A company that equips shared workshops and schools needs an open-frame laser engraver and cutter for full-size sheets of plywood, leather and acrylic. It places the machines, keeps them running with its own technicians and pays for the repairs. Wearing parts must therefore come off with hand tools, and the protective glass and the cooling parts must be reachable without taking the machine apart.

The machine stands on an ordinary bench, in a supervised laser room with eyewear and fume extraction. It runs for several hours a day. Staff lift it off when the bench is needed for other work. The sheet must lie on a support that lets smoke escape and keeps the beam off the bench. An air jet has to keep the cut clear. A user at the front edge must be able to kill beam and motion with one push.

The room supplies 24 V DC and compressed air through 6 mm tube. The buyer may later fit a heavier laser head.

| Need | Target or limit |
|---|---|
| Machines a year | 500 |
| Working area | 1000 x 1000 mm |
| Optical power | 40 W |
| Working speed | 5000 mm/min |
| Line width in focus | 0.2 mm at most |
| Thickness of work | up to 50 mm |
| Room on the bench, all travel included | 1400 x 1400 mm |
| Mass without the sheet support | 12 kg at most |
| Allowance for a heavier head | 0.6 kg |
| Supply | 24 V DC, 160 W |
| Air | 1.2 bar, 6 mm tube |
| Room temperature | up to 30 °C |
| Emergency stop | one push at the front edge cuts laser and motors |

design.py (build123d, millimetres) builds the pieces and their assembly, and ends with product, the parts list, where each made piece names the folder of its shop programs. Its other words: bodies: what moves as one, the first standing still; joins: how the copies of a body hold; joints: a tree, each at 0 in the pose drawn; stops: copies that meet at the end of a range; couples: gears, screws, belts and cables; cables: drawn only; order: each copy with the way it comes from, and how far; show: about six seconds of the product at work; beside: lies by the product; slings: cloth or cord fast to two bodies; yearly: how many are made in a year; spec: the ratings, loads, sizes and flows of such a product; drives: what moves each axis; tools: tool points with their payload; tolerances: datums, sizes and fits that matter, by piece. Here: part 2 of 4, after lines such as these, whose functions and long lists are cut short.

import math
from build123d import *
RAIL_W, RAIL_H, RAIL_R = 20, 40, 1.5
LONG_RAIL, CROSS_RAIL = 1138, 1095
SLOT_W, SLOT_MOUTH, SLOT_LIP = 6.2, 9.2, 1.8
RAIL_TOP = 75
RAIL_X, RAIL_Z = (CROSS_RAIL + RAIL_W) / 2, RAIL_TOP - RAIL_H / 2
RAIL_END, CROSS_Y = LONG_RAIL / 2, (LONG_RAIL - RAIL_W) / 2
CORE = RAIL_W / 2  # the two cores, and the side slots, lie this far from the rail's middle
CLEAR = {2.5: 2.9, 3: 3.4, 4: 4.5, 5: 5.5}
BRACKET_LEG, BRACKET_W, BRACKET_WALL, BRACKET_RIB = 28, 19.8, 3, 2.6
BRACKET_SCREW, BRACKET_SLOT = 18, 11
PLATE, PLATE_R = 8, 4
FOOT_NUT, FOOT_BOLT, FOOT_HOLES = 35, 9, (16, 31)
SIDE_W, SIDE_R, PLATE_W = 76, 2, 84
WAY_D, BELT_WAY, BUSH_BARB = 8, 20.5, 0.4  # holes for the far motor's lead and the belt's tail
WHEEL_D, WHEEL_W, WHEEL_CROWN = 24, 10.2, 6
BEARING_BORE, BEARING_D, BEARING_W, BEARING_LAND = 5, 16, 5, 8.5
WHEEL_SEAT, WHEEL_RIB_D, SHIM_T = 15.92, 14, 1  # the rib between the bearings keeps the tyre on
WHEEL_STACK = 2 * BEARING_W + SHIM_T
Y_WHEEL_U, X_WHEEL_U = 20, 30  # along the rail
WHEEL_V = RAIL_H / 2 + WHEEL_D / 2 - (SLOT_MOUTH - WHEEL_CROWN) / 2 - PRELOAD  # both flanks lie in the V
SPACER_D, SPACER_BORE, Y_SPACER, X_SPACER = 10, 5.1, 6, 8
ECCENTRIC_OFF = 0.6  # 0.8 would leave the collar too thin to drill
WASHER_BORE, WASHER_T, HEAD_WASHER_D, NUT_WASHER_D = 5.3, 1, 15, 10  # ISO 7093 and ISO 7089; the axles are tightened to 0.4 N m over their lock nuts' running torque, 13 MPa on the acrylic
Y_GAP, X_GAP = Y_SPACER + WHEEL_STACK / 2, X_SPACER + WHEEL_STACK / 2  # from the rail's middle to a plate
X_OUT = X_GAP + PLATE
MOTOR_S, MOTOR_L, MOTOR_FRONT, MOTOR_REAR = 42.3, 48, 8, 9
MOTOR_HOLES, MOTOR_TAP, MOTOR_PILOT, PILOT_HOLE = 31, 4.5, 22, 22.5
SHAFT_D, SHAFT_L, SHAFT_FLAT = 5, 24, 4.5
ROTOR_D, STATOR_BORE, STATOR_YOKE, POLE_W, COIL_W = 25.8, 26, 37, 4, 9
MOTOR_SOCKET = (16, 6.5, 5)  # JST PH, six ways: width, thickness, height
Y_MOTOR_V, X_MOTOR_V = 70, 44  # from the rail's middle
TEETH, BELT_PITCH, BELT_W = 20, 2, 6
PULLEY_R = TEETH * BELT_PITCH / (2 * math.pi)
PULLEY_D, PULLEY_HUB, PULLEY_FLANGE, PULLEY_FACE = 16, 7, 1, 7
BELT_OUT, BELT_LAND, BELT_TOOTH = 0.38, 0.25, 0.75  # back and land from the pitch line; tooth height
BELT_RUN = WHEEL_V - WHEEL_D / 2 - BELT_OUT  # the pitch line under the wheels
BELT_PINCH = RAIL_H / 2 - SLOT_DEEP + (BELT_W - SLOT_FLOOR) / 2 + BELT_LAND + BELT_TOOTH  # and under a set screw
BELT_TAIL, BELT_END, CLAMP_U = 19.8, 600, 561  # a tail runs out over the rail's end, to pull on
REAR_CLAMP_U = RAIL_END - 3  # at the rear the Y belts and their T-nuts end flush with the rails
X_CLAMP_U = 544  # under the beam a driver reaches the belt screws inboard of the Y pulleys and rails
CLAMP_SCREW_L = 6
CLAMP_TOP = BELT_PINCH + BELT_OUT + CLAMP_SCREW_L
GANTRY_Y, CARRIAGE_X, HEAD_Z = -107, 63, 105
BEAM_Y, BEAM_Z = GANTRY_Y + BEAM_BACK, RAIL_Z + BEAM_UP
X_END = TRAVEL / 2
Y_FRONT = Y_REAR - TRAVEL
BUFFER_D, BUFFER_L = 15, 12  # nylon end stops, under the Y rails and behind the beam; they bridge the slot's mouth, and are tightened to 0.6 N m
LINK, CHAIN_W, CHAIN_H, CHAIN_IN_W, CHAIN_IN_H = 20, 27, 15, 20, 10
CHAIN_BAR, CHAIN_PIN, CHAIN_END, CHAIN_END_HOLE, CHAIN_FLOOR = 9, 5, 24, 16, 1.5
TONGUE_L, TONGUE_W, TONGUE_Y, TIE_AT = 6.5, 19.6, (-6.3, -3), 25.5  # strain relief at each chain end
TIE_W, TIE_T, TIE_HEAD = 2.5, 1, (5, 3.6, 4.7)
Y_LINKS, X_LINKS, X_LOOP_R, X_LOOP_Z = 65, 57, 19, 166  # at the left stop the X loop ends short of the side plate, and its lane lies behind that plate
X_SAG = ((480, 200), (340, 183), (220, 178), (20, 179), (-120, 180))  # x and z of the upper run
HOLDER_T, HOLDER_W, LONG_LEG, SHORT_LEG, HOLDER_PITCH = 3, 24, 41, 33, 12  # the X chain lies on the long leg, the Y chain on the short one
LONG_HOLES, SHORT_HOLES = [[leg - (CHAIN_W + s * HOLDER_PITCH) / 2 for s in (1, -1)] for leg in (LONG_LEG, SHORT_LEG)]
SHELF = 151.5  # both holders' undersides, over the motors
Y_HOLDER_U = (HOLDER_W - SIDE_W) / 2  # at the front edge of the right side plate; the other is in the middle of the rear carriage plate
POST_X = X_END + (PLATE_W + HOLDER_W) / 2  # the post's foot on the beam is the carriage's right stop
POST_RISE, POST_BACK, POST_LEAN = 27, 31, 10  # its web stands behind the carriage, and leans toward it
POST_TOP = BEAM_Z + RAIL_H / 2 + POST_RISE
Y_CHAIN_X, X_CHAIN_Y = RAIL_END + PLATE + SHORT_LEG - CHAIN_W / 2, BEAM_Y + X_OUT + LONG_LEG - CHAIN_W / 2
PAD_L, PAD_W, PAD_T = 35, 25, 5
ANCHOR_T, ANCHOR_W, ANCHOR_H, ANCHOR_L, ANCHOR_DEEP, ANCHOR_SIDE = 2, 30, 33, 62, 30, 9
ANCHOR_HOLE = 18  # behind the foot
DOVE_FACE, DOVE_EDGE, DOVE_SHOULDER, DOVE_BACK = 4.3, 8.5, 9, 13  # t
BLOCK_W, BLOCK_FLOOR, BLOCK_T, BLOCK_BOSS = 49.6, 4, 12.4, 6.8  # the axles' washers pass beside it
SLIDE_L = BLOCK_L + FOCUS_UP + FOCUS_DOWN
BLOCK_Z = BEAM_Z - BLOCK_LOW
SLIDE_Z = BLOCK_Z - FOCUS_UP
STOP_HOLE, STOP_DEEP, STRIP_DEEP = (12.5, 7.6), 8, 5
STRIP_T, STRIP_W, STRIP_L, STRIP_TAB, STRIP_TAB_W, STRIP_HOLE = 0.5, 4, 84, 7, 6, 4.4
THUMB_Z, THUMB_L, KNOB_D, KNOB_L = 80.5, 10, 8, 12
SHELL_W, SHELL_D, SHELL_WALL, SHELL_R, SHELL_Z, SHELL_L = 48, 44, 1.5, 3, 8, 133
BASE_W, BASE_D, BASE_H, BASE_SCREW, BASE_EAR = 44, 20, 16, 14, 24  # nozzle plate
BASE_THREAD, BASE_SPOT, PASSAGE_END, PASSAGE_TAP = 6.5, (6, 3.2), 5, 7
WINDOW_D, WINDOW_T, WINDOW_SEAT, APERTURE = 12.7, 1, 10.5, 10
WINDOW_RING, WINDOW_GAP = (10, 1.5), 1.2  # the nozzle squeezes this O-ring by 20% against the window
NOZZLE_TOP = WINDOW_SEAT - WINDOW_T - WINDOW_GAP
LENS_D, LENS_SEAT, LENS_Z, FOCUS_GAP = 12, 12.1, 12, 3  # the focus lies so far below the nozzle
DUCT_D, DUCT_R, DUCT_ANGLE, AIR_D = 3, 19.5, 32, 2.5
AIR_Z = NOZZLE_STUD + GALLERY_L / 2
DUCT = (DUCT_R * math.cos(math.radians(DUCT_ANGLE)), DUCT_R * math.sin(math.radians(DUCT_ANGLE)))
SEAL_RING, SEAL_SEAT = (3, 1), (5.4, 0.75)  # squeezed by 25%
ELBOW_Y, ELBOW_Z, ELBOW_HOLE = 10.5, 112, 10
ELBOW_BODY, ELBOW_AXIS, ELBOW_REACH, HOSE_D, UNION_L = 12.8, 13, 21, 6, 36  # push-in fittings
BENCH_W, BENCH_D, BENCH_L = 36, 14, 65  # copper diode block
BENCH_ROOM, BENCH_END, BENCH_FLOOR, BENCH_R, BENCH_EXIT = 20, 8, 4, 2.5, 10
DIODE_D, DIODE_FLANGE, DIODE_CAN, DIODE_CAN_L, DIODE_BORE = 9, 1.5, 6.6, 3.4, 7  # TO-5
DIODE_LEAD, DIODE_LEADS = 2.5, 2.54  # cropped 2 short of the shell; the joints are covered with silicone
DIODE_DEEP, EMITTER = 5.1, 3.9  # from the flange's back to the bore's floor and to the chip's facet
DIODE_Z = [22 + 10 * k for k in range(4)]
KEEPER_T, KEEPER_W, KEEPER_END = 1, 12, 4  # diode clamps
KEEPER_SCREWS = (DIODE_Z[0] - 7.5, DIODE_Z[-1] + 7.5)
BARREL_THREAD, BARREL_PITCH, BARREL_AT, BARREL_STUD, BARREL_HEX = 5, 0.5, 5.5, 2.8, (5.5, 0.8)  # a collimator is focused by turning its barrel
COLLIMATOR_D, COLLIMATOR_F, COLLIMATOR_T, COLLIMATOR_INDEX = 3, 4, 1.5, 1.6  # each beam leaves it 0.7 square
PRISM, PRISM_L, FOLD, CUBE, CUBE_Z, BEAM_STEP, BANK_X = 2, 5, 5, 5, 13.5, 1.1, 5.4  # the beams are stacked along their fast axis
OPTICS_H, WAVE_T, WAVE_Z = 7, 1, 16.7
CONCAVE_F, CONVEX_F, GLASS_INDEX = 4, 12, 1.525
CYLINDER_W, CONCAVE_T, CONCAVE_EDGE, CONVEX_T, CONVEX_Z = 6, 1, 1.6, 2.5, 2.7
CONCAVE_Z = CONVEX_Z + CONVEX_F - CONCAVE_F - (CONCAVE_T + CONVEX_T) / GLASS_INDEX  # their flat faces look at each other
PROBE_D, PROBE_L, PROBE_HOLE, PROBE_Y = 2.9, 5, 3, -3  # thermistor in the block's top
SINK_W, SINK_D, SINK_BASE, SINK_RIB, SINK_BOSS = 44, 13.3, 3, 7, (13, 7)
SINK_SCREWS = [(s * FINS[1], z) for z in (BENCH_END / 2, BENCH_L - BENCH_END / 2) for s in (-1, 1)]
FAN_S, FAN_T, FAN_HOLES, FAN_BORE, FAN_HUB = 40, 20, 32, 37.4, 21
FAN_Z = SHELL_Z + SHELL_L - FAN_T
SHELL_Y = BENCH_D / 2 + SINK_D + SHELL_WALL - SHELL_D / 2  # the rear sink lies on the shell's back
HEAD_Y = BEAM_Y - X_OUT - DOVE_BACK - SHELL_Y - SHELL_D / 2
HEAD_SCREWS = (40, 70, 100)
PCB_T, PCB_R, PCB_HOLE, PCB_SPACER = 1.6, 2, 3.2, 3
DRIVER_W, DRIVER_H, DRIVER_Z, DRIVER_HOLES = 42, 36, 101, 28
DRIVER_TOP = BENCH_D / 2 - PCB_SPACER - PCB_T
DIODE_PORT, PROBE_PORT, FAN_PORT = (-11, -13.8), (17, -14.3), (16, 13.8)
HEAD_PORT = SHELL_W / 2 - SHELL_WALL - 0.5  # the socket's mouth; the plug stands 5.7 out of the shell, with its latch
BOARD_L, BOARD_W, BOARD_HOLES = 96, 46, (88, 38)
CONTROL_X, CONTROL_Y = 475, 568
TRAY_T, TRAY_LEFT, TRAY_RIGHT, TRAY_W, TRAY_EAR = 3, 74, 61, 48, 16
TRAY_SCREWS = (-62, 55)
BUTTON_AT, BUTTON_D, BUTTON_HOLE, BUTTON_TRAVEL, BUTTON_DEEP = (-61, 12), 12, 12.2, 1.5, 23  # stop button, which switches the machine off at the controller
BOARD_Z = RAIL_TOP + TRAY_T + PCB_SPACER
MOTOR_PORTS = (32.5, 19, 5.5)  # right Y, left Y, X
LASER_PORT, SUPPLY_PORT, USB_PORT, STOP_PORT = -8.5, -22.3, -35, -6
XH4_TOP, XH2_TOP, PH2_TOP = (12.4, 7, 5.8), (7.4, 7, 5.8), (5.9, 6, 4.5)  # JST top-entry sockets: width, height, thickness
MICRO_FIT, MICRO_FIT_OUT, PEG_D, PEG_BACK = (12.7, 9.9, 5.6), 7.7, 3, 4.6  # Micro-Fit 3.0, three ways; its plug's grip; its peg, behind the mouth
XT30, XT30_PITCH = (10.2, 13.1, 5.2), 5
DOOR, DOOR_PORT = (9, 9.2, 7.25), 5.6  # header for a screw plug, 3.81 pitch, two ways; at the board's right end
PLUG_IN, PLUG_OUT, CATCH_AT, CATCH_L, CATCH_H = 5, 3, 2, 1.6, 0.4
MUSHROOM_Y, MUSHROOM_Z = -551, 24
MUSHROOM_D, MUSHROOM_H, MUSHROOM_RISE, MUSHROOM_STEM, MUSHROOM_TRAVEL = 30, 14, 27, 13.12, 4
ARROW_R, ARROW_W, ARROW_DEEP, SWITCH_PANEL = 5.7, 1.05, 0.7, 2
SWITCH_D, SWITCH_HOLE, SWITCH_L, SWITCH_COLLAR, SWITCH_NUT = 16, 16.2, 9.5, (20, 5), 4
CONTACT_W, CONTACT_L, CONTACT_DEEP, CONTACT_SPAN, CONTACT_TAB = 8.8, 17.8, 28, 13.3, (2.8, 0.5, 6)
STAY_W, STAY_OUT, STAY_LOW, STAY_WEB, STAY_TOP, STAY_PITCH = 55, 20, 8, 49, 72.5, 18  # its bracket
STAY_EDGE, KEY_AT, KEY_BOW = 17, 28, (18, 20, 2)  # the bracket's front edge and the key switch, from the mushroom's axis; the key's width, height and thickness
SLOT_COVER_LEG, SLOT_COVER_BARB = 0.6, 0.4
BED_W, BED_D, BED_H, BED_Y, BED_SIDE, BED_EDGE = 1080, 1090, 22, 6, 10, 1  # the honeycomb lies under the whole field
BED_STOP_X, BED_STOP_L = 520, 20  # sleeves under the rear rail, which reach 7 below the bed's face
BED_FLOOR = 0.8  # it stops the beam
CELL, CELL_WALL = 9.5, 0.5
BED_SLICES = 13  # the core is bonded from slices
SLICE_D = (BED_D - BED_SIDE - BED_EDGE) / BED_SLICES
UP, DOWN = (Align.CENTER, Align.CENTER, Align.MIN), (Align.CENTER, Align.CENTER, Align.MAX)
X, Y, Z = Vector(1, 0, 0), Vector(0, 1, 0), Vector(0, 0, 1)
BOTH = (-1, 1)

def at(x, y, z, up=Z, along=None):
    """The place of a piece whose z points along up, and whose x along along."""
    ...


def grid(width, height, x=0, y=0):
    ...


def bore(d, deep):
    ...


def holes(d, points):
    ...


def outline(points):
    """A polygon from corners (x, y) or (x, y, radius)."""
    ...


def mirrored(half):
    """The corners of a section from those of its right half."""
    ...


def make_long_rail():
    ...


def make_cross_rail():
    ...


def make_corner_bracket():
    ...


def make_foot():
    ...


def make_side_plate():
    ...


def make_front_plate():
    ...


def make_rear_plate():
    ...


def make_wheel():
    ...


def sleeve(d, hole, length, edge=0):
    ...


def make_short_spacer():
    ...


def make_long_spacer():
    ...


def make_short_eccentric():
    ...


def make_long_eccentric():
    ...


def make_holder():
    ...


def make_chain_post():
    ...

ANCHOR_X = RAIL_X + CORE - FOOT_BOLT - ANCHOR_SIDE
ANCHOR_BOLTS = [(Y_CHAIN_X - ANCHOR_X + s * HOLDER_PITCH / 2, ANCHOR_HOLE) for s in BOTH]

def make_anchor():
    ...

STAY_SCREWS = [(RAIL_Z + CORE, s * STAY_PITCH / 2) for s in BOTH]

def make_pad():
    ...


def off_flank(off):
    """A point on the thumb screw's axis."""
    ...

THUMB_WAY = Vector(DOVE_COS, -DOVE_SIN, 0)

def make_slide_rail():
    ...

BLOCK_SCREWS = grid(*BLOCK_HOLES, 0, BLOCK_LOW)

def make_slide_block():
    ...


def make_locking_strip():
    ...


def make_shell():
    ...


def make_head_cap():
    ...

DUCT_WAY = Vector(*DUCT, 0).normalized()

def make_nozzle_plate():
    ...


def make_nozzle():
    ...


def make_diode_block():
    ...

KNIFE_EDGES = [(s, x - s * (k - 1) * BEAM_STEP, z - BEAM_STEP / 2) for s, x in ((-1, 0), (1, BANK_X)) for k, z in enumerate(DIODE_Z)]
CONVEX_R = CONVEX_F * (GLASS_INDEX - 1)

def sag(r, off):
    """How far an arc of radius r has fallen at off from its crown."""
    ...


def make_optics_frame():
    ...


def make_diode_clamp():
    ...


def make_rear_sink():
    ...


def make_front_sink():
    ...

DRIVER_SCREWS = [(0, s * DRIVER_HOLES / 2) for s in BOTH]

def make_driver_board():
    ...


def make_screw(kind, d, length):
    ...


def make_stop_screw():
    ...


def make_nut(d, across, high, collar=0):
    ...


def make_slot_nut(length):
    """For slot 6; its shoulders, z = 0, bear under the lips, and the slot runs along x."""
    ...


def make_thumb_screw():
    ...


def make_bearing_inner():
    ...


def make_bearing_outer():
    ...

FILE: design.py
def make_cable_bush():
    r, catch = WAY_D / 2, -PLATE - 0.4
    with BuildPart() as bush:  # four barbs catch behind the plate, inside the beam's void
        with BuildSketch(Plane.XZ):
            add(outline([(r - 1.2, 1.5), (r + 1, 1.5), (r + 1, 0), (r - 0.1, 0), (r - 0.1, catch), (r + BUSH_BARB, catch), (r - 0.4, catch - 3), (r - 1.2, catch - 3)]))
        revolve(axis=Axis.Z)
        with Locations((0, 0, -1.5)), PolarLocations(r, 4):
            Box(r, 1.2, 2 * PLATE, align=DOWN, mode=Mode.SUBTRACT)
    return bush.part


def make_cable_tie():
    """Closed round the leads and the tongue of a chain's end; the leads run along z."""
    low, high = TONGUE_Y[0], HOSE_D / 2
    with BuildPart() as tie:
        with BuildSketch(), Locations((0, (low + high) / 2)):
            RectangleRounded(TONGUE_W + 2 * TIE_T, high - low + 2 * TIE_T, TIE_T)
            Rectangle(TONGUE_W, high - low, mode=Mode.SUBTRACT)
        extrude(amount=TIE_W / 2, both=True)
        with Locations((0, high + TIE_HEAD[1] / 2)):
            Box(*TIE_HEAD)
    return tie.part


def make_o_ring(inside, cord):
    with BuildPart() as ring:
        Torus((inside + cord) / 2, cord / 2)
    return ring.part


# ---------------------------------------------------------------- bought: motors, pulleys, belts, chains

STACK_L = MOTOR_L - MOTOR_FRONT - MOTOR_REAR
SOCKET_Z = MOTOR_REAR / 2 - MOTOR_L
MOTOR_BEARINGS = (1 - BEARING_W, 1.5 - MOTOR_L)


def motor_section(corner):
    with BuildSketch(mode=Mode.PRIVATE) as section:
        Rectangle(MOTOR_S, MOTOR_S)
        chamfer(section.vertices(), corner)
    return section.sketch


def socket_mouth(wide, high):
    """The room for a plug, with its keyway and the window for its catch in the same wall."""
    Box(wide - 1.9, high - 1.9, PLUG_IN, align=DOWN, mode=Mode.SUBTRACT)
    with Locations((wide / 4, 1 - high / 2)):
        Box(1.2, 2, PLUG_IN, align=DOWN, mode=Mode.SUBTRACT)
    with Locations((-wide / 8, 1 - high / 2, 0.05 - CATCH_AT)):
        Box(2, 2, CATCH_L + 0.3, align=DOWN, mode=Mode.SUBTRACT)


def make_motor_caps():
    wide, thick, high = MOTOR_SOCKET
    with BuildPart() as caps:  # the flange is z = 0, the shaft points up
        extrude(motor_section(4), amount=MOTOR_FRONT, dir=-Z)
        extrude(Pos(0, 0, -MOTOR_L) * motor_section(4), amount=MOTOR_REAR, dir=Z)
        Cylinder(MOTOR_PILOT / 2, 2, align=UP)
        with Locations(at(0, 0, -MOTOR_FRONT, -Z), (0, 0, MOTOR_REAR - MOTOR_L)):
            bore(STATOR_YOKE, 3)  # room for the coils' ends
        with Locations((0, 0, MOTOR_BEARINGS[0] + BEARING_W)):
            bore(BEARING_D, MOTOR_BEARINGS[0] + BEARING_W - MOTOR_BEARINGS[1])
        with Locations((0, 0, 2)):
            bore(BEARING_LAND + 0.5, MOTOR_L + 2)
        with Locations(*grid(MOTOR_HOLES, MOTOR_HOLES)):
            bore(3, MOTOR_TAP)
        with Locations(*[at(x, y, -MOTOR_L, -Z) for x, y in grid(MOTOR_HOLES, MOTOR_HOLES)]):
            bore(5.6, 1.2)  # the case screws' heads
        with Locations(at(0, MOTOR_S / 2 + high, SOCKET_Z, Y, X)):
            Box(wide, thick, high, align=DOWN)
            socket_mouth(wide, thick)
    return caps.part


def make_motor_stator():
    with BuildPart() as stator:  # eight poles
        with BuildSketch(Plane.XY.offset(-MOTOR_FRONT)):
            add(motor_section(6))
            Circle(STATOR_YOKE / 2, mode=Mode.SUBTRACT)
            for k in range(4):
                Rectangle(STATOR_YOKE + 1, POLE_W, rotation=45 * k)
            Circle(STATOR_BORE / 2, mode=Mode.SUBTRACT)
        extrude(amount=-STACK_L)
    return stator.part


def make_motor_coils():
    with BuildPart() as coils:
        with Locations((0, 0, -MOTOR_FRONT - STACK_L / 2)), PolarLocations(STATOR_BORE / 2 + 2.6, 8):
            Box(4, COIL_W, STACK_L + COIL_W - POLE_W)
            Box(4, POLE_W, STACK_L, mode=Mode.SUBTRACT)
    return coils.part


def make_motor_bearings():
    with BuildPart() as bearings:
        with Locations(*[(0, 0, z) for z in MOTOR_BEARINGS]):
            Cylinder(BEARING_D / 2, BEARING_W, align=UP)
            Cylinder(SHAFT_D / 2 + 0.02, BEARING_W, align=UP, mode=Mode.SUBTRACT)
    return bearings.part


def make_motor_rotor():
    with BuildPart() as rotor:
        with Locations((0, 0, SHAFT_L)):
            Cylinder(SHAFT_D / 2, SHAFT_L + MOTOR_L - 1, align=DOWN)
            chamfer(rotor.edges().sort_by(Axis.Z)[-1], 0.3)
        with Locations((SHAFT_FLAT, 0, SHAFT_L)):
            Box(SHAFT_D, SHAFT_D, SHAFT_L - 6, align=DOWN, mode=Mode.SUBTRACT)
        with Locations((0, 0, -MOTOR_FRONT)):
            Cylinder(ROTOR_D / 2, STACK_L, align=DOWN)  # magnet and toothed cups
    return rotor.part


PULLEY_MID = PULLEY_HUB + PULLEY_FLANGE + PULLEY_FACE / 2


def make_pulley():
    with BuildPart() as pulley:
        Cylinder(PULLEY_D / 2, PULLEY_HUB + PULLEY_FLANGE, align=UP)
        with BuildSketch(Plane.XY.offset(PULLEY_HUB + PULLEY_FLANGE)):
            Circle(PULLEY_R - BELT_LAND)
            with PolarLocations(PULLEY_R - BELT_LAND, TEETH):
                RectangleRounded(2 * BELT_TOOTH, 1.25, 0.5, mode=Mode.SUBTRACT)
        extrude(amount=PULLEY_FACE)
        with Locations((0, 0, PULLEY_MID + PULLEY_FACE / 2)):
            Cylinder(PULLEY_D / 2, PULLEY_FLANGE, align=UP)
        Cylinder(SHAFT_D / 2, 4 * PULLEY_MID, mode=Mode.SUBTRACT)
        with Locations(*[at(0, 0, PULLEY_HUB / 2, -way) for way in (X, Y)]):
            bore(3, PULLEY_D)
    return pulley.part


def belt_loop_line(axle, motor):
    """The pitch line from under one wheel, over the pulley, to under the next."""
    wheel, steps = WHEEL_D / 2 + BELT_OUT, 12
    rise = math.atan2(motor - WHEEL_V, axle) + math.asin((wheel + PULLEY_R) / math.hypot(axle, motor - WHEEL_V))
    turns = [rise * k / steps for k in range(steps + 1)]
    left = [(wheel * math.sin(a) - axle, WHEEL_V - wheel * math.cos(a)) for a in turns] + [(-PULLEY_R * math.sin(a), motor + PULLEY_R * math.cos(a)) for a in reversed(turns)]
    return left + [(-u, v) for u, v in reversed(left[:-1])]


def belt_end_line(clamp, end):
    """The pitch line at one end of the slot: down under the set screw, and with a tail out over the rail's end."""
    tail = [(clamp + 3.3, BELT_PINCH), (RAIL_END - 1, BELT_TAIL - 0.6), (RAIL_END + 0.5, BELT_TAIL), (end, BELT_TAIL)] if end > RAIL_END else [(end, BELT_PINCH)]
    return [(clamp - 30, BELT_RUN), (clamp - 4, BELT_PINCH), *tail]


def belt_run_line(start, end):
    return [(-u, v) for u, v in reversed(belt_end_line(*start))] + belt_end_line(*end)


def along(line, far):
    """The point that lies far along a polyline, and the direction there."""
    for a, b in zip(line, line[1:]):
        step = math.dist(a, b)
        if far <= step or b is line[-1]:
            return tuple(p + (q - p) * far / step for p, q in zip(a, b)), tuple((q - p) / step for p, q in zip(a, b))
        far -= step


def belt(line):
    def beside(far, off):
        (u, v), (du, dv) = along(line, far)
        return u - dv * off, v + du * off

    ends = [0]
    for a, b in zip(line, line[1:]):
        ends.append(ends[-1] + math.dist(a, b))
    ways = [Vector(*b) - Vector(*a) for a, b in zip(line, line[1:])]
    mitres = [(p.normalized() + q.normalized()).normalized() for p, q in zip(ways[:1] + ways, ways + ways[-1:])]
    back = [(u - m.Y * BELT_OUT, v + m.X * BELT_OUT) for (u, v), m in zip(line, mitres)]
    tooth = ((-0.6, 0), (-0.3, BELT_TOOTH), (0.3, BELT_TOOTH), (0.6, 0))
    count = int(ends[-1] / 2 / BELT_PITCH - 0.4)
    teeth = [beside(ends[-1] / 2 + k * BELT_PITCH + s, -BELT_LAND - h) for k in range(-count, count + 1) for s, h in tooth]
    with BuildPart() as part:
        extrude(Face(Wire.make_polygon([beside(0, -BELT_LAND), *teeth, beside(ends[-1], -BELT_LAND), *reversed(back)])).translate(-Z * BELT_W / 2), amount=BELT_W, dir=Z, clean=False)
    return part.part


def make_right_belt():
    return belt(belt_run_line((REAR_CLAMP_U, RAIL_END), (CLAMP_U, BELT_END)))


def make_left_belt():
    return belt(belt_run_line((REAR_CLAMP_U, RAIL_END), (CLAMP_U, RAIL_END + PLATE)))  # its tail is trimmed once it is tight


def make_x_belt():
    return belt(belt_run_line((X_CLAMP_U, RAIL_END + PLATE), (X_CLAMP_U, BELT_END)))


def make_belt_loop(axle, motor):
    """The stretch of the same belt that a truck lifts out of the slot and carries along."""
    with BuildPart() as loop:
        add(belt(belt_loop_line(axle, motor)))
        split(bisect_by=Plane((0, BELT_RUN + BELT_OUT + 0.05, 0), z_dir=Y))
    return loop.part


def chain_pivots(line_for, links):
    """The pins of a chain that lies on line_for(loop), with the loop where its length puts it."""
    loop = -300
    for _ in range(8):
        line, far = line_for(loop), 0
        pins = [line[0]]
        for _ in range(links):
            far += LINK
            for _ in range(5):
                far += LINK - math.dist(along(line, far)[0], pins[-1])
            pins.append(along(line, far)[0])
        loop += (line[-1][0] - pins[-1][0]) / 2
    return pins


def half_turn(x, z, r, way):
    return [(x - r * math.sin(math.pi * k / 24), z - way * r * math.cos(math.pi * k / 24)) for k in range(25)]


Y_ANCHOR = (RAIL_END + PLATE + ANCHOR_HOLE - CHAIN_END_HOLE, PAD_T + ANCHOR_T + CHAIN_H / 2)
Y_MOVING = (GANTRY_Y + Y_HOLDER_U - CHAIN_END_HOLE, SHELF + HOLDER_T + CHAIN_H / 2)
X_ANCHOR = (POST_X - POST_LEAN - CHAIN_END_HOLE, POST_TOP - HOLDER_T - CHAIN_H / 2)
X_MOVING = (CARRIAGE_X - CHAIN_END_HOLE, SHELF + HOLDER_T + CHAIN_H / 2)
Y_LOOP_R = (Y_MOVING[1] - CHAIN_H / 2) / 2
Y_PINS = chain_pivots(lambda y: [Y_ANCHOR, (Y_ANCHOR[0] - 4 * LINK, CHAIN_H / 2), *half_turn(y, Y_MOVING[1] - Y_LOOP_R, Y_LOOP_R, 1), Y_MOVING], Y_LINKS)
X_PINS = chain_pivots(lambda x: [X_ANCHOR, *X_SAG, *half_turn(x, X_LOOP_Z, X_LOOP_R, -1), (X_MOVING[0] - 2 * LINK, X_MOVING[1]), X_MOVING], X_LINKS)


def chain_link():
    """From the pin at the origin to the eye one pitch along x."""
    r, inner, outer = CHAIN_H / 2, CHAIN_IN_W / 2, CHAIN_W / 2
    step, lap = (inner + outer) / 2, (LINK - CHAIN_BAR) / 2
    with BuildPart() as link:
        for low, high, eye, other in ((inner, step, 0, LINK), (step + 0.1, outer, LINK, 0)):
            with BuildSketch(Plane.XY.offset(low)):
                with Locations((eye, 0)):
                    Circle(r)
                with Locations(((LINK + math.copysign(lap, eye - other)) / 2, 0)):
                    Rectangle(LINK - lap, CHAIN_H)
                holes(CHAIN_H + 0.6, [(other, 0)])
                if eye:
                    holes(CHAIN_PIN, [(eye, 0)])
            extrude(amount=high - low)
        with Locations((0, 0, step)):
            Cylinder(CHAIN_PIN / 2 - 0.2, outer - step - 0.4, align=UP)
        mirror(about=Plane.XY)
        with Locations(*[(LINK / 2, s * (CHAIN_H + CHAIN_IN_H) / 4) for s in BOTH]):
            Box(CHAIN_BAR - 3, (CHAIN_H - CHAIN_IN_H) / 2, CHAIN_W)
    return link.part


def chain_end():
    """An open trough from a pin at the origin along x, with its floor below and a tongue that the leads are tied to."""
    with BuildPart() as end:
        with Locations((CHAIN_END / 2 + 1, 0)):
            Box(CHAIN_END - 2, CHAIN_H, CHAIN_W)
        with Locations((CHAIN_END / 2, CHAIN_FLOOR)):
            Box(CHAIN_END, CHAIN_H, CHAIN_IN_W, mode=Mode.SUBTRACT)
        with Locations((CHAIN_END - 2 + TONGUE_L / 2, sum(TONGUE_Y) / 2)):
            Box(TONGUE_L, TONGUE_Y[1] - TONGUE_Y[0], TONGUE_W)
        with Locations((CHAIN_END - 2 + TONGUE_L, TONGUE_Y[0])):
            Box(1.5, TIE_T, TONGUE_W, align=(Align.MAX, Align.MAX, Align.CENTER))  # keeps the tie on
        with Locations(*[at(CHAIN_END_HOLE, 0, s * HOLDER_PITCH / 2, Y) for s in BOTH]):
            bore(CLEAR[4], CHAIN_H)
    return end.part


def drag_chain(pins, hung):
    link, end = chain_link(), chain_end()
    links = [at(*a, 0, Z, Vector(*b) - Vector(*a)) * link for a, b in zip(pins, pins[1:])]
    links[0] += at(*pins[0], 0, -Z if hung else Z, X) * end
    links[-1] += at(*pins[-1], 0, Z, X) * end
    return Part([solid for link in links for solid in link.solids()])


def make_y_chain():
    return drag_chain(Y_PINS, False)


def make_x_chain():
    return drag_chain(X_PINS, True)


# ---------------------------------------------------------------- bought: optics, fan, air, plugs, bed


def make_diode():
    with BuildPart() as diode:  # it shines along -z
        Cylinder(DIODE_D / 2, DIODE_FLANGE, align=DOWN)
        Cylinder(DIODE_CAN / 2, DIODE_FLANGE + DIODE_CAN_L, align=DOWN)
        with Locations(*[(s * DIODE_LEADS / 2, 0) for s in BOTH]):
            Cylinder(0.3, DIODE_LEAD, align=UP)
    return diode.part


def make_lens(d, edge, bulge):
    with BuildPart() as lens:
        with BuildSketch(Plane.XZ):
            with BuildLine():
                TangentArc((0, edge + bulge), (d / 2, edge), tangent=(1, 0))
                Polyline((d / 2, edge), (d / 2, 0), (0, 0), (0, edge + bulge))
            make_face()
        revolve(axis=Axis.Z)
    return lens.part


def make_collimator():
    bulge = sag(COLLIMATOR_F * (COLLIMATOR_INDEX - 1), COLLIMATOR_D / 2)
    return make_lens(COLLIMATOR_D, COLLIMATOR_T - bulge, bulge)


def make_collimator_barrel():
    across, thick = BARREL_HEX
    with BuildPart() as barrel:  # the light runs along z
        Cylinder(BARREL_THREAD / 2, BARREL_STUD, align=UP)
        with BuildSketch(Plane.XY.offset(BARREL_STUD)):
            RegularPolygon(across / 2, 6, major_radius=False)
        extrude(amount=thick)
        Cylinder(COLLIMATOR_D / 2, BARREL_STUD + thick, align=UP, mode=Mode.SUBTRACT)
    return barrel.part


def make_concave_lens():
    r = CONCAVE_F * (GLASS_INDEX - 1)
    with BuildPart() as lens:
        Box(CYLINDER_W, 2 * BENCH_FLOOR, CONCAVE_EDGE, align=UP)
        with Locations(at(0, 0, CONCAVE_T + r, X, Z)):
            Cylinder(r, CYLINDER_W, mode=Mode.SUBTRACT)
    return lens.part


def make_convex_lens():
    with BuildPart() as lens:
        Box(CYLINDER_W, 2 * BENCH_FLOOR, 2 * CONVEX_T, align=UP)
        with Locations(at(0, 0, CONVEX_T - CONVEX_R, X, -Z)):
            Cylinder(CONVEX_R, 2 * CYLINDER_W, mode=Mode.INTERSECT)
    return lens.part


def make_thermistor():
    with BuildPart() as probe:
        Cylinder(PROBE_D / 2, PROBE_L, align=DOWN)
    return probe.part


def make_step_mirror():
    with BuildPart() as glass:  # a plate whose end is ground to 45 degrees and coated; the origin is its knife edge
        with BuildSketch():
            add(outline([(0, 0), (0, PRISM_L), (-PRISM, PRISM_L), (-PRISM, PRISM)]))
        extrude(amount=OPTICS_H / 2, both=True)
    return glass.part


def make_prism(leg):
    """A mirror on the long face of a right-angled prism; the origin is its knife edge."""
    with BuildPart() as prism:
        with BuildSketch():
            add(outline([(0, 0), (0, leg), (-leg, leg)]))
        extrude(amount=OPTICS_H / 2, both=True)
    return prism.part


def make_block(x, y, z):
    with BuildPart() as block:
        Box(x, y, z, align=UP)
    return block.part


def make_window():
    with BuildPart() as window:
        Cylinder(WINDOW_D / 2, WINDOW_T, align=DOWN)
    return window.part


def make_fan_frame():
    with BuildPart() as frame:  # it blows along -z
        with BuildSketch():
            RectangleRounded(FAN_S, FAN_S, 3.4)
            holes(FAN_BORE, [(0, 0)])
            holes(CLEAR[3], grid(FAN_HOLES, FAN_HOLES))
        extrude(amount=FAN_T)
        with BuildSketch():
            Circle(FAN_HUB / 2)
            with PolarLocations(FAN_BORE / 2 - 4, 4):
                Rectangle(10, 3)
        extrude(amount=2)
    return frame.part


def make_fan_rotor():
    low, high = 2.4, FAN_T - 1.5
    with BuildPart() as rotor:
        with Locations((0, 0, (low + high) / 2)):
            with PolarLocations(FAN_BORE / 2 - 4.5, 7):
                Box(10, high - low, 0.9, rotation=(55, 0, 0))
            Cylinder(FAN_BORE / 2 - 0.6, high - low, mode=Mode.INTERSECT)
            Cylinder(FAN_HUB / 2, high - low)
    return rotor.part


def make_elbow():
    with BuildPart() as elbow:  # M5 stud along -z, 6 mm tube from +x
        with BuildSketch():
            RegularPolygon(4, 6, major_radius=False)
        extrude(amount=4)
        Cylinder(2.5, 4, align=DOWN)
        with Locations((0, 0, 4)):
            Cylinder(ELBOW_BODY / 2 - 1, ELBOW_AXIS - 4, align=UP)
        with Locations(at(-ELBOW_BODY / 2, 0, ELBOW_AXIS, X)):
            Cylinder(ELBOW_BODY / 2, ELBOW_REACH + ELBOW_BODY / 2, align=UP)
        fillet(elbow.edges().filter_by(GeomType.CIRCLE).sort_by(Axis.X)[0], 1.5)
        with Locations((0, 0, ELBOW_AXIS)):
            bore(AIR_D, ELBOW_AXIS + 4)
        with Locations(at(ELBOW_REACH, 0, ELBOW_AXIS, X)):
            bore(HOSE_D + 0.2, 17)
            bore(AIR_D + 0.5, ELBOW_REACH + 2)
    return elbow.part


def make_union():
    return sleeve(ELBOW_BODY, HOSE_D + 0.2, UNION_L, 1)


def make_socket(wide, deep, high):
    with BuildPart() as socket:  # stands on the board; its mouth, y = 0, faces +y
        Box(wide, deep, high, align=(Align.CENTER, Align.MAX, Align.MIN))
        with Locations(at(0, 0, high / 2, Y, X)):
            socket_mouth(wide, high)
    return socket.part


def make_supply_socket():
    wide, deep, high = XT30
    with BuildPart() as socket:
        Box(wide, deep, high, align=(Align.CENTER, Align.MAX, Align.MIN))
        with Locations(at(0, 0, high / 2, Y, X)):
            Box(wide - 1.2, high - 1.2, PLUG_IN, align=DOWN, mode=Mode.SUBTRACT)
            with GridLocations(XT30_PITCH, 0, 2, 1):
                Cylinder(1, PLUG_IN, align=DOWN)
    return socket.part


def make_plug(wide, high, grip=PLUG_OUT):
    with BuildPart() as plug:  # the leads leave along +z
        Box(wide - 2, high - 2, PLUG_IN, align=DOWN)
        Box(wide - 1, high - 1, grip, align=UP)
        with Locations((wide / 4, 0.75 - high / 2)):
            Box(1, 0.6, PLUG_IN, align=DOWN)  # key
        with BuildSketch(Plane.YZ.offset(-wide / 8)):
            add(outline([(1 - high / 2, -CATCH_AT), (1 - high / 2 - CATCH_H, -CATCH_AT), (1 - high / 2, -CATCH_AT - CATCH_L)]))
        extrude(amount=0.9, both=True)
    return plug.part


def make_head_plug():
    wide, _, high = MICRO_FIT
    with BuildPart() as plug:
        add(make_plug(wide, high, MICRO_FIT_OUT))
        with Locations((-wide / 8, -high / 2, MICRO_FIT_OUT)):
            Box(4, 2.4, 4, align=DOWN)  # the latch's thumb pad
    return plug.part


def make_stepper_driver():
    with BuildPart() as module:  # two rows of pins, the little board, and the chip's heat sink
        with Locations(*[(s * 6.35, 0) for s in BOTH]):
            Box(2.5, 20.3, 2.5, align=UP)
        with Locations((0, 0, 2.5)):
            Box(15.2, 20.3, PCB_T, align=UP)
        with Locations((0, 0, 2.5 + PCB_T)):
            Box(9, 9, 2.5, align=UP)
            with GridLocations(2.7, 0, 4, 1):
                Box(0.9, 9, 7.5, align=UP)
    return module.part


def make_button_body():
    with BuildPart() as body:
        Cylinder(7, 1.5, align=UP)
        chamfer(body.edges().sort_by(Axis.Z)[-1], 0.8)
        Cylinder(BUTTON_D / 2, 12, align=DOWN)
        Cylinder(BUTTON_D / 2 - 1, BUTTON_DEEP - 5, align=DOWN)
        with Locations(*[(s * 2.5, 0) for s in BOTH]):
            Box(0.5, 2.2, BUTTON_DEEP, align=DOWN)  # solder tabs
        with Locations((0, 0, 1.5)):
            bore(9.2, 2.5 + BUTTON_TRAVEL)
    return body.part


def make_button_head():
    with BuildPart() as head:
        with Locations((0, 0, -1)):
            Cylinder(4.5, 11, align=UP)
        fillet(head.edges().sort_by(Axis.Z)[-1], 1.5)
    return head.part


def make_emergency_stop_body():
    wide, high = SWITCH_COLLAR
    with BuildPart() as body:  # the collar seats on the panel, z = 0
        Cylinder(wide / 2, high, align=UP)
        fillet(body.edges().sort_by(Axis.Z)[-1], 1.2)
        Cylinder(SWITCH_D / 2, SWITCH_L, align=DOWN)
        with Locations((0, 0, high)):
            bore(MUSHROOM_STEM + 0.3, high + MUSHROOM_TRAVEL)
    return body.part

def make_emergency_stop_head():
    with BuildPart() as head:
        with Locations((0, 0, MUSHROOM_RISE)):
            Cylinder(MUSHROOM_D / 2, MUSHROOM_H, align=DOWN)
        fillet(head.edges().sort_by(Axis.Z)[-1], MUSHROOM_H / 2)
        fillet(head.edges().sort_by(Axis.Z)[0], 1.5)
        with Locations((0, 0, SWITCH_COLLAR[1] - 0.8)):
            Cylinder(MUSHROOM_STEM / 2, MUSHROOM_RISE - MUSHROOM_H, align=UP)
        with BuildSketch(Plane.XY.offset(MUSHROOM_RISE)):
            for turn in (0, 120, 240):
                SlotArc(CenterArc((0, 0), ARROW_R, turn, 60), ARROW_W)
            with PolarLocations(ARROW_R, 3):
                RegularPolygon(2 * ARROW_W, 3, rotation=30)
        extrude(amount=-ARROW_DEEP, mode=Mode.SUBTRACT)
    return head.part


def make_emergency_stop_nut():
    with BuildPart() as nut:
        with Locations((0, 0, -SWITCH_PANEL)):
            Cylinder(SWITCH_COLLAR[0] / 2, SWITCH_NUT, align=DOWN)
            bore(SWITCH_D, SWITCH_NUT)
            with PolarLocations(SWITCH_COLLAR[0] / 2, 12):
                bore(2, SWITCH_NUT)
    return nut.part


def make_emergency_stop_contacts():
    with BuildPart() as contacts:  # a coupling on the body's end, two blocks, four tabs
        with BuildSketch(Plane.XY.offset(-SWITCH_L)):
            RectangleRounded(SWITCH_COLLAR[0], SWITCH_COLLAR[0], 2)
        extrude(amount=-6)
        with Locations((0, 0, -CONTACT_DEEP)):
            with GridLocations(CONTACT_W, 0, 2, 1):
                Box(CONTACT_W - 0.3, CONTACT_L, CONTACT_DEEP - SWITCH_L - 1, align=UP)
            with GridLocations(CONTACT_W, CONTACT_SPAN, 2, 2):
                Box(*CONTACT_TAB, align=DOWN)
    return contacts.part


def make_key():
    wide, high, thick = KEY_BOW
    with BuildPart() as key:  # with the lock's core, which it turns
        with Locations((0, 0, -1)):
            Cylinder(4.5, 3.5, align=UP)
        with BuildSketch(Plane.XZ), Locations((0, 2 + high / 2)):
            RectangleRounded(wide, high, 4)
            Circle(2, mode=Mode.SUBTRACT)
        extrude(amount=thick / 2, both=True)
    return key.part


def make_slot_cover(length):
    leg, vee, catch = SLOT_W / 2 - 0.1, (SLOT_MOUTH - SLOT_W) / 2, SLOT_LIP + 0.05
    inner = leg - SLOT_COVER_LEG
    with BuildPart() as cover:  # for V-slot 6: it lies flush in the V, y runs into the slot, and its barbs catch behind the lips
        with BuildSketch():
            add(outline(mirrored([(SLOT_MOUTH / 2, 0), (leg, vee + 0.1), (leg, catch), (SLOT_W / 2 + SLOT_COVER_BARB, catch), (leg, catch + 2), (inner, catch + 2), (inner, SLOT_COVER_LEG)])))
        extrude(amount=length / 2, both=True)
    return cover.part


def make_bed_rim():
    with BuildPart() as rim:  # bars at the sides and the rear, a thin strip along the front
        Box(BED_W, BED_D, BED_H, align=UP)
        with Locations((0, (BED_EDGE - BED_SIDE) / 2, BED_FLOOR)):
            Box(BED_W - 2 * BED_SIDE, BED_SLICES * SLICE_D, BED_H, align=UP, mode=Mode.SUBTRACT)
    return rim.part


def make_bed_core():
    """One slice; its long edges run through the middle of a row of cells, which the next slice completes."""
    wide = BED_W - 2 * BED_SIDE
    across, pairs = round(wide / CELL), round(SLICE_D / CELL / math.sqrt(3))
    pitch, row = (wide - CELL_WALL) / across, SLICE_D / pairs / 2
    side, tip = (pitch - CELL_WALL) / 2, 2 * row / 3 - CELL_WALL / math.sqrt(3)
    cell = [(-side, tip / 2), (0, tip), (side, tip / 2), (side, -tip / 2), (0, -tip), (-side, -tip / 2)]
    centres = lambda count: [(i - (count - 1) / 2) * pitch for i in range(count)]
    edge = [(-wide / 2, 0), *[(x + u, v) for x in centres(across) for u, v in [(-side, 0), *cell[:3], (side, 0)]], (wide / 2, 0)]
    border = Wire.make_polygon([(s * x, s * (y - SLICE_D / 2)) for s in (1, -1) for x, y in edge])
    cells = [Wire.make_polygon([(x + u, (j - pairs) * row + v) for u, v in cell]) for j in range(1, 2 * pairs) for x in centres(across - j % 2)]
    with BuildPart() as core:
        add(Solid.extrude(Face(border, cells), Z * (BED_H - BED_FLOOR)), clean=False)
    return core.part


# ---------------------------------------------------------------- places

# A truck is a plate with its motor and four wheels: x runs along the rail, y toward the pulley, z away from the motor
TRUCKS = [at(RAIL_X, GANTRY_Y, RAIL_Z, -X, -Y), at(-RAIL_X, GANTRY_Y, RAIL_Z, X, Y), at(CARRIAGE_X, BEAM_Y, BEAM_Z, -Y, -X)]
GAPS, WHEEL_US, MOTOR_VS = [Y_GAP, Y_GAP, X_GAP], [Y_WHEEL_U, Y_WHEEL_U, X_WHEEL_U], [Y_MOTOR_V, Y_MOTOR_V, X_MOTOR_V]
TRACKS = [at(RAIL_X, 0, RAIL_Z, -X, -Y), at(-RAIL_X, 0, RAIL_Z, X, Y), at(0, BEAM_Y, BEAM_Z, -Y, -X)]
AXLES = [truck * Pos(u, v) for truck, half in zip(TRUCKS, WHEEL_US) for u, v in grid(2 * half, 2 * WHEEL_V)]  # the lower two of each four are on eccentrics
BEARINGS = [axle * Pos(0, 0, z) for axle in AXLES for z in (-WHEEL_STACK / 2, SHIM_T / 2)]
MOTORS = [truck * at(0, v, -gap - PLATE, Z, way) for truck, v, gap, way in zip(TRUCKS, MOTOR_VS, GAPS, (Y, -Y, Y))]  # the Y motors' sockets face the rear
PULLEYS = [motor * Pos(0, 0, gap + PLATE - PULLEY_MID) for motor, gap in zip(MOTORS, GAPS)]
MOTOR_PLUGS = [motor * at(0, MOTOR_S / 2 + MOTOR_SOCKET[2], SOCKET_Z, Y, X) for motor in MOTORS]
CLAMPS = [track * at(u, 0, 0, Y, X) for track, ends in zip(TRACKS, ((-REAR_CLAMP_U, CLAMP_U), (-CLAMP_U, REAR_CLAMP_U), (-X_CLAMP_U, X_CLAMP_U))) for u in ends]

CORNERS = [(s, t) for t in BOTH for s in BOTH]
INSIDE_X, INSIDE_Y = CROSS_RAIL / 2, RAIL_END - RAIL_W
LEVELS = (RAIL_Z - CORE, RAIL_Z + CORE)
BRACKET_SEATS = [at(s * (INSIDE_X - BRACKET_SCREW), t * INSIDE_Y, z, -t * Y, X) for s, t in CORNERS for z in LEVELS] + [at(s * INSIDE_X, t * (INSIDE_Y - BRACKET_SCREW), z, -s * X, Y) for s, t in CORNERS for z in LEVELS]
FOOT_SEATS = [at(s * (RAIL_X + CORE - FOOT_NUT), t * RAIL_END, LEVELS[1], t * Y, X) for s, t in CORNERS]
CONTROL = Pos(CONTROL_X, CONTROL_Y, 0)
TRAY_SEATS = [at(CONTROL_X + x, CROSS_Y, RAIL_TOP, Z, X) for x in TRAY_SCREWS]
POST_SEAT = at(POST_X, BEAM_Y, BEAM_Z + RAIL_H / 2, Z, X)
# A sleeve on a T-nut stops each Y truck's lower front wheel, and the rear plate on the left
BUFFER_SEATS = [at(s * RAIL_X, Y_FRONT - Y_WHEEL_U - (WHEEL_D + BUFFER_D) / 2, RAIL_TOP - RAIL_H, -Z, Y) for s in BOTH] + [at(-X_END - (PLATE_W + BUFFER_D) / 2, BEAM_Y + CORE, BEAM_Z + CORE, Y, X)]
BED_STOP_SEATS = [at(s * BED_STOP_X, CROSS_Y, RAIL_TOP - RAIL_H, -Z, X) for s in BOTH]
STAY = at(-RAIL_X - CORE, MUSHROOM_Y, 0, -X, Z)
STAY_SEATS = [STAY * at(x, y, 0, Z, Y) for x, y in STAY_SCREWS]
MUSHROOM = STAY * Pos(MUSHROOM_Z, 0, STAY_OUT)
KEY = STAY * Pos(MUSHROOM_Z, KEY_AT, STAY_OUT)
BOARD = CONTROL * Pos(0, 0, BOARD_Z + PCB_T)

Y_HOLDER, X_HOLDER = at(RAIL_END + PLATE, GANTRY_Y + Y_HOLDER_U, SHELF, Z, X), at(CARRIAGE_X, BEAM_Y + X_OUT, SHELF, Z, Y)  # x runs out along the shelf
ANCHOR = Pos(ANCHOR_X, RAIL_END + PLATE, PAD_T)
# Bolts: the head's seat, with the shank along -z; the first two of the holders' and of the chains' are the anchor's
HOLDER_BOLTS = [ANCHOR * at(ANCHOR_SIDE, -PLATE, z - PAD_T, -Y) for z in FOOT_HOLES] + [Y_HOLDER * at(HOLDER_T, 0, h, X) for h in LONG_HOLES] + [X_HOLDER * at(-PLATE, 0, h, -X) for h in SHORT_HOLES]
SHELVES = [(Y_HOLDER, SHORT_HOLES), (POST_SEAT * at(-POST_LEAN, X_OUT, POST_RISE, -Z, Y), LONG_HOLES), (X_HOLDER, LONG_HOLES)]
CHAIN_BOLTS = [ANCHOR * Pos(x, y, ANCHOR_T + CHAIN_FLOOR) for x, y in ANCHOR_BOLTS] + [shelf * Pos(h, 0, HOLDER_T + CHAIN_FLOOR) for shelf, pair in SHELVES for h in pair]
TIES = [at(Y_CHAIN_X, y + TIE_AT, z, Y, -X) for y, z in (Y_ANCHOR, Y_MOVING)] + [at(x + TIE_AT, X_CHAIN_Y, z, X, s * Y) for s, (x, z) in zip(BOTH, (X_ANCHOR, X_MOVING))]

SLIDE = at(CARRIAGE_X, BEAM_Y - X_OUT, 0, Z, -X)
BLOCK, SLIDE_RAIL = SLIDE * Pos(0, 0, BLOCK_Z), SLIDE * Pos(0, 0, SLIDE_Z)
BLOCK_BOLTS = [BLOCK * at(x, BLOCK_FLOOR, z, Y) for x, z in BLOCK_SCREWS]
GRIPS = [
    (HOLDER_BOLTS[:2], PLATE + ANCHOR_T), (HOLDER_BOLTS[2:], PLATE + HOLDER_T), (CHAIN_BOLTS[:2], CHAIN_FLOOR + ANCHOR_T), (CHAIN_BOLTS[2:], CHAIN_FLOOR + HOLDER_T),
    (BLOCK_BOLTS, BLOCK_FLOOR + PLATE),
]
THUMB = BLOCK * at(*off_flank(STRIP_T), THUMB_Z, THUMB_WAY)
HEAD = Pos(CARRIAGE_X, HEAD_Y, HEAD_Z)
BENCH = HEAD * Pos(0, 0, BASE_H)
DIODES = [BENCH * at(s * BENCH_W / 2, 0, z, s * X, Z) for s in BOTH for z in DIODE_Z]
OPTICS_Y = BENCH_FLOOR - OPTICS_H / 2
MIRRORS = [BENCH * at(x, OPTICS_Y, z, s * Y, -s * X) for s, x, z in KNIFE_EDGES]
DRIVER = HEAD * at(0, DRIVER_TOP, DRIVER_Z, -Y, X)
ELBOW = HEAD * at(SINK_W / 2, ELBOW_Y, ELBOW_Z, X, -Z)
MOTOR_SOCKETS = [BOARD * Pos(x, BOARD_W / 2) for x in MOTOR_PORTS]
LASER_SOCKET, HEAD_SOCKET = BOARD * Pos(LASER_PORT, BOARD_W / 2), DRIVER * at(HEAD_PORT, 0, 0, Z, -Y)
DIODE_SOCKET, PROBE_SOCKET, FAN_SOCKET = [DRIVER * at(x, y + thick / 2, high, -Y, X) for (x, y), (_, high, thick) in ((DIODE_PORT, XH4_TOP), (PROBE_PORT, PH2_TOP), (FAN_PORT, XH2_TOP))]
STOP_SOCKET = BOARD * at(-BOARD_L / 2, STOP_PORT, 0, Z, Y)
DOOR_SOCKET = BOARD * at(BOARD_L / 2, DOOR_PORT, 0, Z, -Y)
BUTTON = CONTROL * Pos(*BUTTON_AT, RAIL_TOP + TRAY_T)
UNION = at(Y_CHAIN_X - 3.5, RAIL_END + 85, ELBOW_BODY / 2, Y)


def plugged(socket, size):
    return socket * at(0, 0, size[2] / 2, Y, X)


def copies(piece, places):
    return [place * piece for place in places]


def sunk_by(places, deep):
    return [place * Pos(0, 0, -deep) for place in places]


def nuts_of(bolts, grip):
    return [bolt * at(0, 0, -grip, -Z) for bolt in bolts]


if __name__ == "__main__":
    long_rail, holder = make_long_rail(), make_holder()
    assembly = Compound(children=[
        *copies(long_rail, [track * at(0, 0, 0, X, -Z) for track in TRACKS]),  # Long rail
        *copies(make_cross_rail(), [at(0, t * CROSS_Y, RAIL_Z, X, Y) for t in BOTH]),  # Cross rail
        *copies(make_corner_bracket(), [at(s * INSIDE_X, t * INSIDE_Y, z, Vector(-s, -t, 0), Vector(s, -t, 0)) for s, t in CORNERS for z in LEVELS]),  # Corner bracket
        *copies(make_slot_nut(10), sunk_by(BRACKET_SEATS + FOOT_SEATS, SLOT_LIP)),  # Slide nut
        *copies(make_screw("cap", 5, 8), sunk_by(BRACKET_SEATS + TRAY_SEATS + STAY_SEATS, -BRACKET_WALL)),  # Slot screw
        *copies(make_foot(), [at(s * (RAIL_X + CORE), t * (RAIL_END + PLATE / 2) - s * PLATE / 2, 0, s * Y, -s * X) for s, t in CORNERS]),  # Foot
        *copies(make_screw("cap", 5, 12), sunk_by(FOOT_SEATS, -PLATE)),  # Foot screw
        *copies(make_screw("cap", 5, 20), [track * at(s * (RAIL_END + PLATE), v, 0, s * X) for track in TRACKS for s in BOTH for v in (-CORE, CORE)]),  # End screw
        TRACKS[0] * make_right_belt(),  # Right belt-1
        Pos(-2 * RAIL_X, 0) * TRACKS[0] * make_left_belt(),  # Left belt-1
        TRACKS[2] * make_x_belt(),  # X belt-1
        *copies(make_belt_loop(Y_WHEEL_U, Y_MOTOR_V), TRUCKS[:2]),  # Y belt loop
        TRUCKS[2] * make_belt_loop(X_WHEEL_U, X_MOTOR_V),  # X belt loop-1
        *copies(make_slot_nut(6), sunk_by(CLAMPS, SLOT_LIP - RAIL_H / 2) + sunk_by([*TRAY_SEATS, POST_SEAT, *BUFFER_SEATS, *STAY_SEATS, *BED_STOP_SEATS], SLOT_LIP)),  # T-nut
        *copies(make_screw("set", 5, CLAMP_SCREW_L), sunk_by(CLAMPS, -CLAMP_TOP)),  # Belt screw
        *copies(sleeve(BUFFER_D, WASHER_BORE, BUFFER_L), BUFFER_SEATS),  # End stop
        *copies(make_screw("cap", 5, 16), sunk_by(BUFFER_SEATS, -BUFFER_L)),  # End stop screw
        *copies(sleeve(BUFFER_D, WASHER_BORE, BED_STOP_L), BED_STOP_SEATS),  # Bed stop
        *copies(make_screw("cap", 5, 25), sunk_by(BED_STOP_SEATS, -BED_STOP_L)),  # Bed stop screw

        *copies(make_side_plate(), [at(x, GANTRY_Y, RAIL_Z, X, Y) for x in (RAIL_END, -RAIL_END - PLATE)]),  # Side plate
        *copies(make_cable_bush(), [at(s * (RAIL_END + PLATE), BEAM_Y, BEAM_Z, s * X) for s in BOTH]),  # Cable bush
        TRUCKS[2] * Pos(0, 0, -X_OUT) * make_rear_plate(),  # Rear plate-1
        TRUCKS[2] * Pos(0, 0, X_GAP) * make_front_plate(),  # Front plate-1
        *copies(make_wheel(), AXLES),  # Wheel
        *copies(make_bearing_outer(), BEARINGS),  # Bearing outer
        *copies(make_bearing_inner(), BEARINGS),  # Bearing inner
        *copies(sleeve(BEARING_LAND, SPACER_BORE, SHIM_T), sunk_by(AXLES, SHIM_T / 2)),  # Shim
        *copies(make_short_spacer(), sunk_by(AXLES[2:4] + AXLES[6:8], Y_GAP)),  # Short spacer
        *copies(make_long_spacer(), sunk_by(AXLES[8:10], X_GAP) + sunk_by(AXLES[8:], -WHEEL_STACK / 2)),  # Long spacer
        *copies(make_short_eccentric(), [AXLES[k + i] * at(s * ECCENTRIC_OFF, 0, -Y_GAP, Z, s * X) for k in (0, 4) for i, s in enumerate(BOTH)]),  # Short eccentric
        *copies(make_long_eccentric(), [AXLES[10 + i] * at(s * ECCENTRIC_OFF, 0, -X_GAP, Z, s * X) for i, s in enumerate(BOTH)]),  # Long eccentric
        *copies(sleeve(HEAD_WASHER_D, WASHER_BORE, WASHER_T), nuts_of(AXLES[:8], Y_GAP + PLATE) + nuts_of(AXLES[8:], X_OUT)),  # Large washer
        *copies(sleeve(NUT_WASHER_D, WASHER_BORE, WASHER_T), sunk_by(AXLES[8:], -X_OUT)),  # Washer
        *copies(make_screw("pan", 5, 35), nuts_of(AXLES[:8], Y_GAP + PLATE + WASHER_T)),  # Y wheel screw
        *copies(make_screw("pan", 5, 55), nuts_of(AXLES[8:], X_OUT + WASHER_T)),  # X wheel screw
        *copies(make_nut(5, 8, 5, 1.5), sunk_by(AXLES[:8], -WHEEL_STACK / 2) + sunk_by(AXLES[8:], -X_OUT - WASHER_T)),  # Lock nut
        *copies(make_motor_caps(), MOTORS),  # Motor caps
        *copies(make_motor_stator(), MOTORS),  # Motor stator
        *copies(make_motor_coils(), MOTORS),  # Motor coils
        *copies(make_motor_bearings(), MOTORS),  # Motor bearings
        *copies(make_motor_rotor(), MOTORS),  # Motor rotor
        *copies(make_screw("cap", 3, 12), [motor * Pos(x, y, PLATE) for motor in MOTORS for x, y in grid(MOTOR_HOLES, MOTOR_HOLES)]),  # Motor screw
        *copies(make_plug(*MOTOR_SOCKET[:2]), MOTOR_PLUGS),  # Motor plug
        *copies(make_pulley(), PULLEYS),  # Pulley
        *copies(make_screw("set", 3, 5), [pulley * at(*(way * (seat + 5) + Z * PULLEY_HUB / 2), way) for pulley in PULLEYS for way, seat in ((X, SHAFT_FLAT - SHAFT_D / 2), (Y, SHAFT_D / 2))]),  # Pulley screw

        ANCHOR * make_anchor(),  # Chain anchor-1
        ANCHOR * Pos(PAD_L / 2, ANCHOR_DEEP - PAD_W / 2, -PAD_T) * make_pad(),  # Pad-1
        *copies(holder, [Y_HOLDER * at(0, 0, 0, X, Z), X_HOLDER]),  # Chain holder
        POST_SEAT * make_chain_post(),  # Chain post-1
        POST_SEAT * Pos(0, 0, HOLDER_T) * make_screw("cap", 5, 8),  # Post screw-1
        *copies(make_screw("button", 4, 16), HOLDER_BOLTS),  # Holder screw
        *copies(make_screw("button", 4, 8), CHAIN_BOLTS),  # Chain screw
        *copies(make_nut(4, 7, 3.2), [nut for bolts, grip in GRIPS for nut in nuts_of(bolts, grip)]),  # Nut
        at(Y_CHAIN_X, 0, 0, X, Y) * make_y_chain(),  # Y drag chain-1
        at(0, X_CHAIN_Y, 0, -Y, X) * make_x_chain(),  # X drag chain-1
        *copies(make_cable_tie(), TIES),  # Cable tie

        BLOCK * make_slide_block(),  # Slide block-1
        *copies(make_screw("sunk", 4, 16), BLOCK_BOLTS),  # Block screw
        BLOCK * at(*off_flank(0), 0, Z, THUMB_WAY) * make_locking_strip(),  # Locking strip-1
        BLOCK * at(*off_flank(STRIP_HOLE), -STRIP_T, -Z) * make_screw("pan", 2.5, 4),  # Strip screw-1
        THUMB * make_thumb_screw(),  # Thumb screw-1
        SLIDE_RAIL * make_slide_rail(),  # Slide rail-1
        *copies(make_stop_screw(), [SLIDE_RAIL * at(s * STOP_HOLE[0], STOP_HOLE[1], z, way) for z, way in ((0, -Z), (SLIDE_L, Z)) for s in BOTH]),  # Stop screw
        *copies(make_screw("pan", 3, 12), [SLIDE * at(0, DOVE_SHOULDER, HEAD_Z + z, -Y) for z in HEAD_SCREWS]),  # Head screw

        BENCH * make_diode_block(),  # Diode block-1
        *copies(make_diode(), DIODES),  # Laser diode
        *copies(make_diode_clamp(), [BENCH * at(s * BENCH_W / 2, 0, 0, s * X, Z) for s in BOTH]),  # Diode clamp
        *copies(make_screw("button", 3, 5), [BENCH * at(s * (BENCH_W / 2 + KEEPER_T), 0, z, s * X) for s in BOTH for z in KEEPER_SCREWS]),  # Clamp screw
        *copies(make_collimator_barrel(), nuts_of(DIODES, BARREL_AT)),  # Collimator barrel
        *copies(make_collimator(), nuts_of(DIODES, EMITTER + COLLIMATOR_F - COLLIMATOR_T / COLLIMATOR_INDEX)),  # Collimator
        BENCH * at(0, BENCH_FLOOR, 0, -Y, X) * make_optics_frame(),  # Optics frame-1
        *copies(make_step_mirror(), MIRRORS),  # Step mirror
        BENCH * at(BANK_X - FOLD / 2, OPTICS_Y, CUBE_Z - FOLD / 2, -Y, -Z) * make_prism(FOLD),  # Fold mirror-1
        BENCH * at(0, BENCH_FLOOR, WAVE_Z, -Y, X) * make_block(CUBE, WAVE_T, OPTICS_H),  # Wave plate-1
        BENCH * at(0, BENCH_FLOOR, CUBE_Z, -Y, X) * make_block(CUBE, CUBE, OPTICS_H),  # Beam combiner-1
        BENCH * Pos(0, 0, CONCAVE_Z) * make_concave_lens(),  # Concave lens-1
        BENCH * at(0, 0, CONVEX_Z, -Z, X) * make_convex_lens(),  # Convex lens-1
        BENCH * Pos(0, PROBE_Y, BENCH_L) * make_thermistor(),  # Thermistor-1
        BENCH * at(0, -BENCH_D / 2, 0, Z, -X) * make_front_sink(),  # Front heat sink-1
        BENCH * Pos(0, BENCH_D / 2) * make_rear_sink(),  # Rear heat sink-1
        *copies(make_screw("cap", 3, 8), [BENCH * at(x, s * (BENCH_D / 2 + SINK_BASE), z, s * Y) for s in BOTH for x, z in SINK_SCREWS]),  # Sink screw
        HEAD * Pos(*DUCT, FAN_Z - 0.2) * make_screw("set", 4, 4),  # Duct plug-1
        HEAD * make_nozzle_plate(),  # Nozzle plate-1
        HEAD * Pos(*DUCT, BASE_H - SEAL_SEAT[1] / 2) * make_o_ring(*SEAL_RING),  # Air seal-1
        HEAD * at(*(DUCT_WAY * BASE_EAR + Z * AIR_Z), DUCT_WAY) * make_screw("set", 3, 3),  # Passage plug-1
        *copies(make_screw("cap", 3, 20), [HEAD * at(s * BASE_SCREW, 0, BASE_SPOT[1], -Z) for s in BOTH]),  # Nozzle plate screw
        HEAD * Pos(0, 0, LENS_Z) * make_lens(LENS_D, 1.5, 0.9),  # Focus lens-1
        HEAD * Pos(0, 0, WINDOW_SEAT) * make_window(),  # Window-1
        HEAD * Pos(0, 0, NOZZLE_TOP + WINDOW_GAP / 2) * make_o_ring(*WINDOW_RING),  # Window seal-1
        HEAD * make_nozzle(),  # Nozzle-1
        DRIVER * Pos(0, 0, -PCB_T) * make_driver_board(),  # Driver board-1
        *copies(make_screw("pan", 3, 12), [DRIVER * Pos(x, y) for x, y in DRIVER_SCREWS]),  # Driver screw
        HEAD_SOCKET * make_socket(*MICRO_FIT),  # Head socket-1
        plugged(HEAD_SOCKET, MICRO_FIT) * make_head_plug(),  # Head plug-1
        DIODE_SOCKET * make_socket(*XH4_TOP),  # Diode socket-1
        plugged(DIODE_SOCKET, XH4_TOP) * make_plug(XH4_TOP[0], XH4_TOP[2]),  # Diode plug-1
        PROBE_SOCKET * make_socket(*PH2_TOP),  # Thermistor socket-1
        plugged(PROBE_SOCKET, PH2_TOP) * make_plug(PH2_TOP[0], PH2_TOP[2]),  # Thermistor plug-1
        FAN_SOCKET * make_socket(*XH2_TOP),  # Fan socket-1
        plugged(FAN_SOCKET, XH2_TOP) * make_plug(XH2_TOP[0], XH2_TOP[2]),  # Fan plug-1
        *copies(make_nut(3, 5.5, 4, 1.2), [HEAD * at(s * FAN_HOLES / 2, -FAN_HOLES / 2, FAN_Z, -Z) for s in BOTH]),  # Fan nut
        HEAD * Pos(0, 0, FAN_Z) * make_fan_frame(),  # Fan frame-1
        HEAD * Pos(0, 0, FAN_Z) * make_fan_rotor(),  # Fan rotor-1
        HEAD * Pos(0, SHELL_Y, SHELL_Z) * make_shell(),  # Head shell-1
        HEAD * Pos(0, 0, FAN_Z + FAN_T) * make_head_cap(),  # Head cap-1
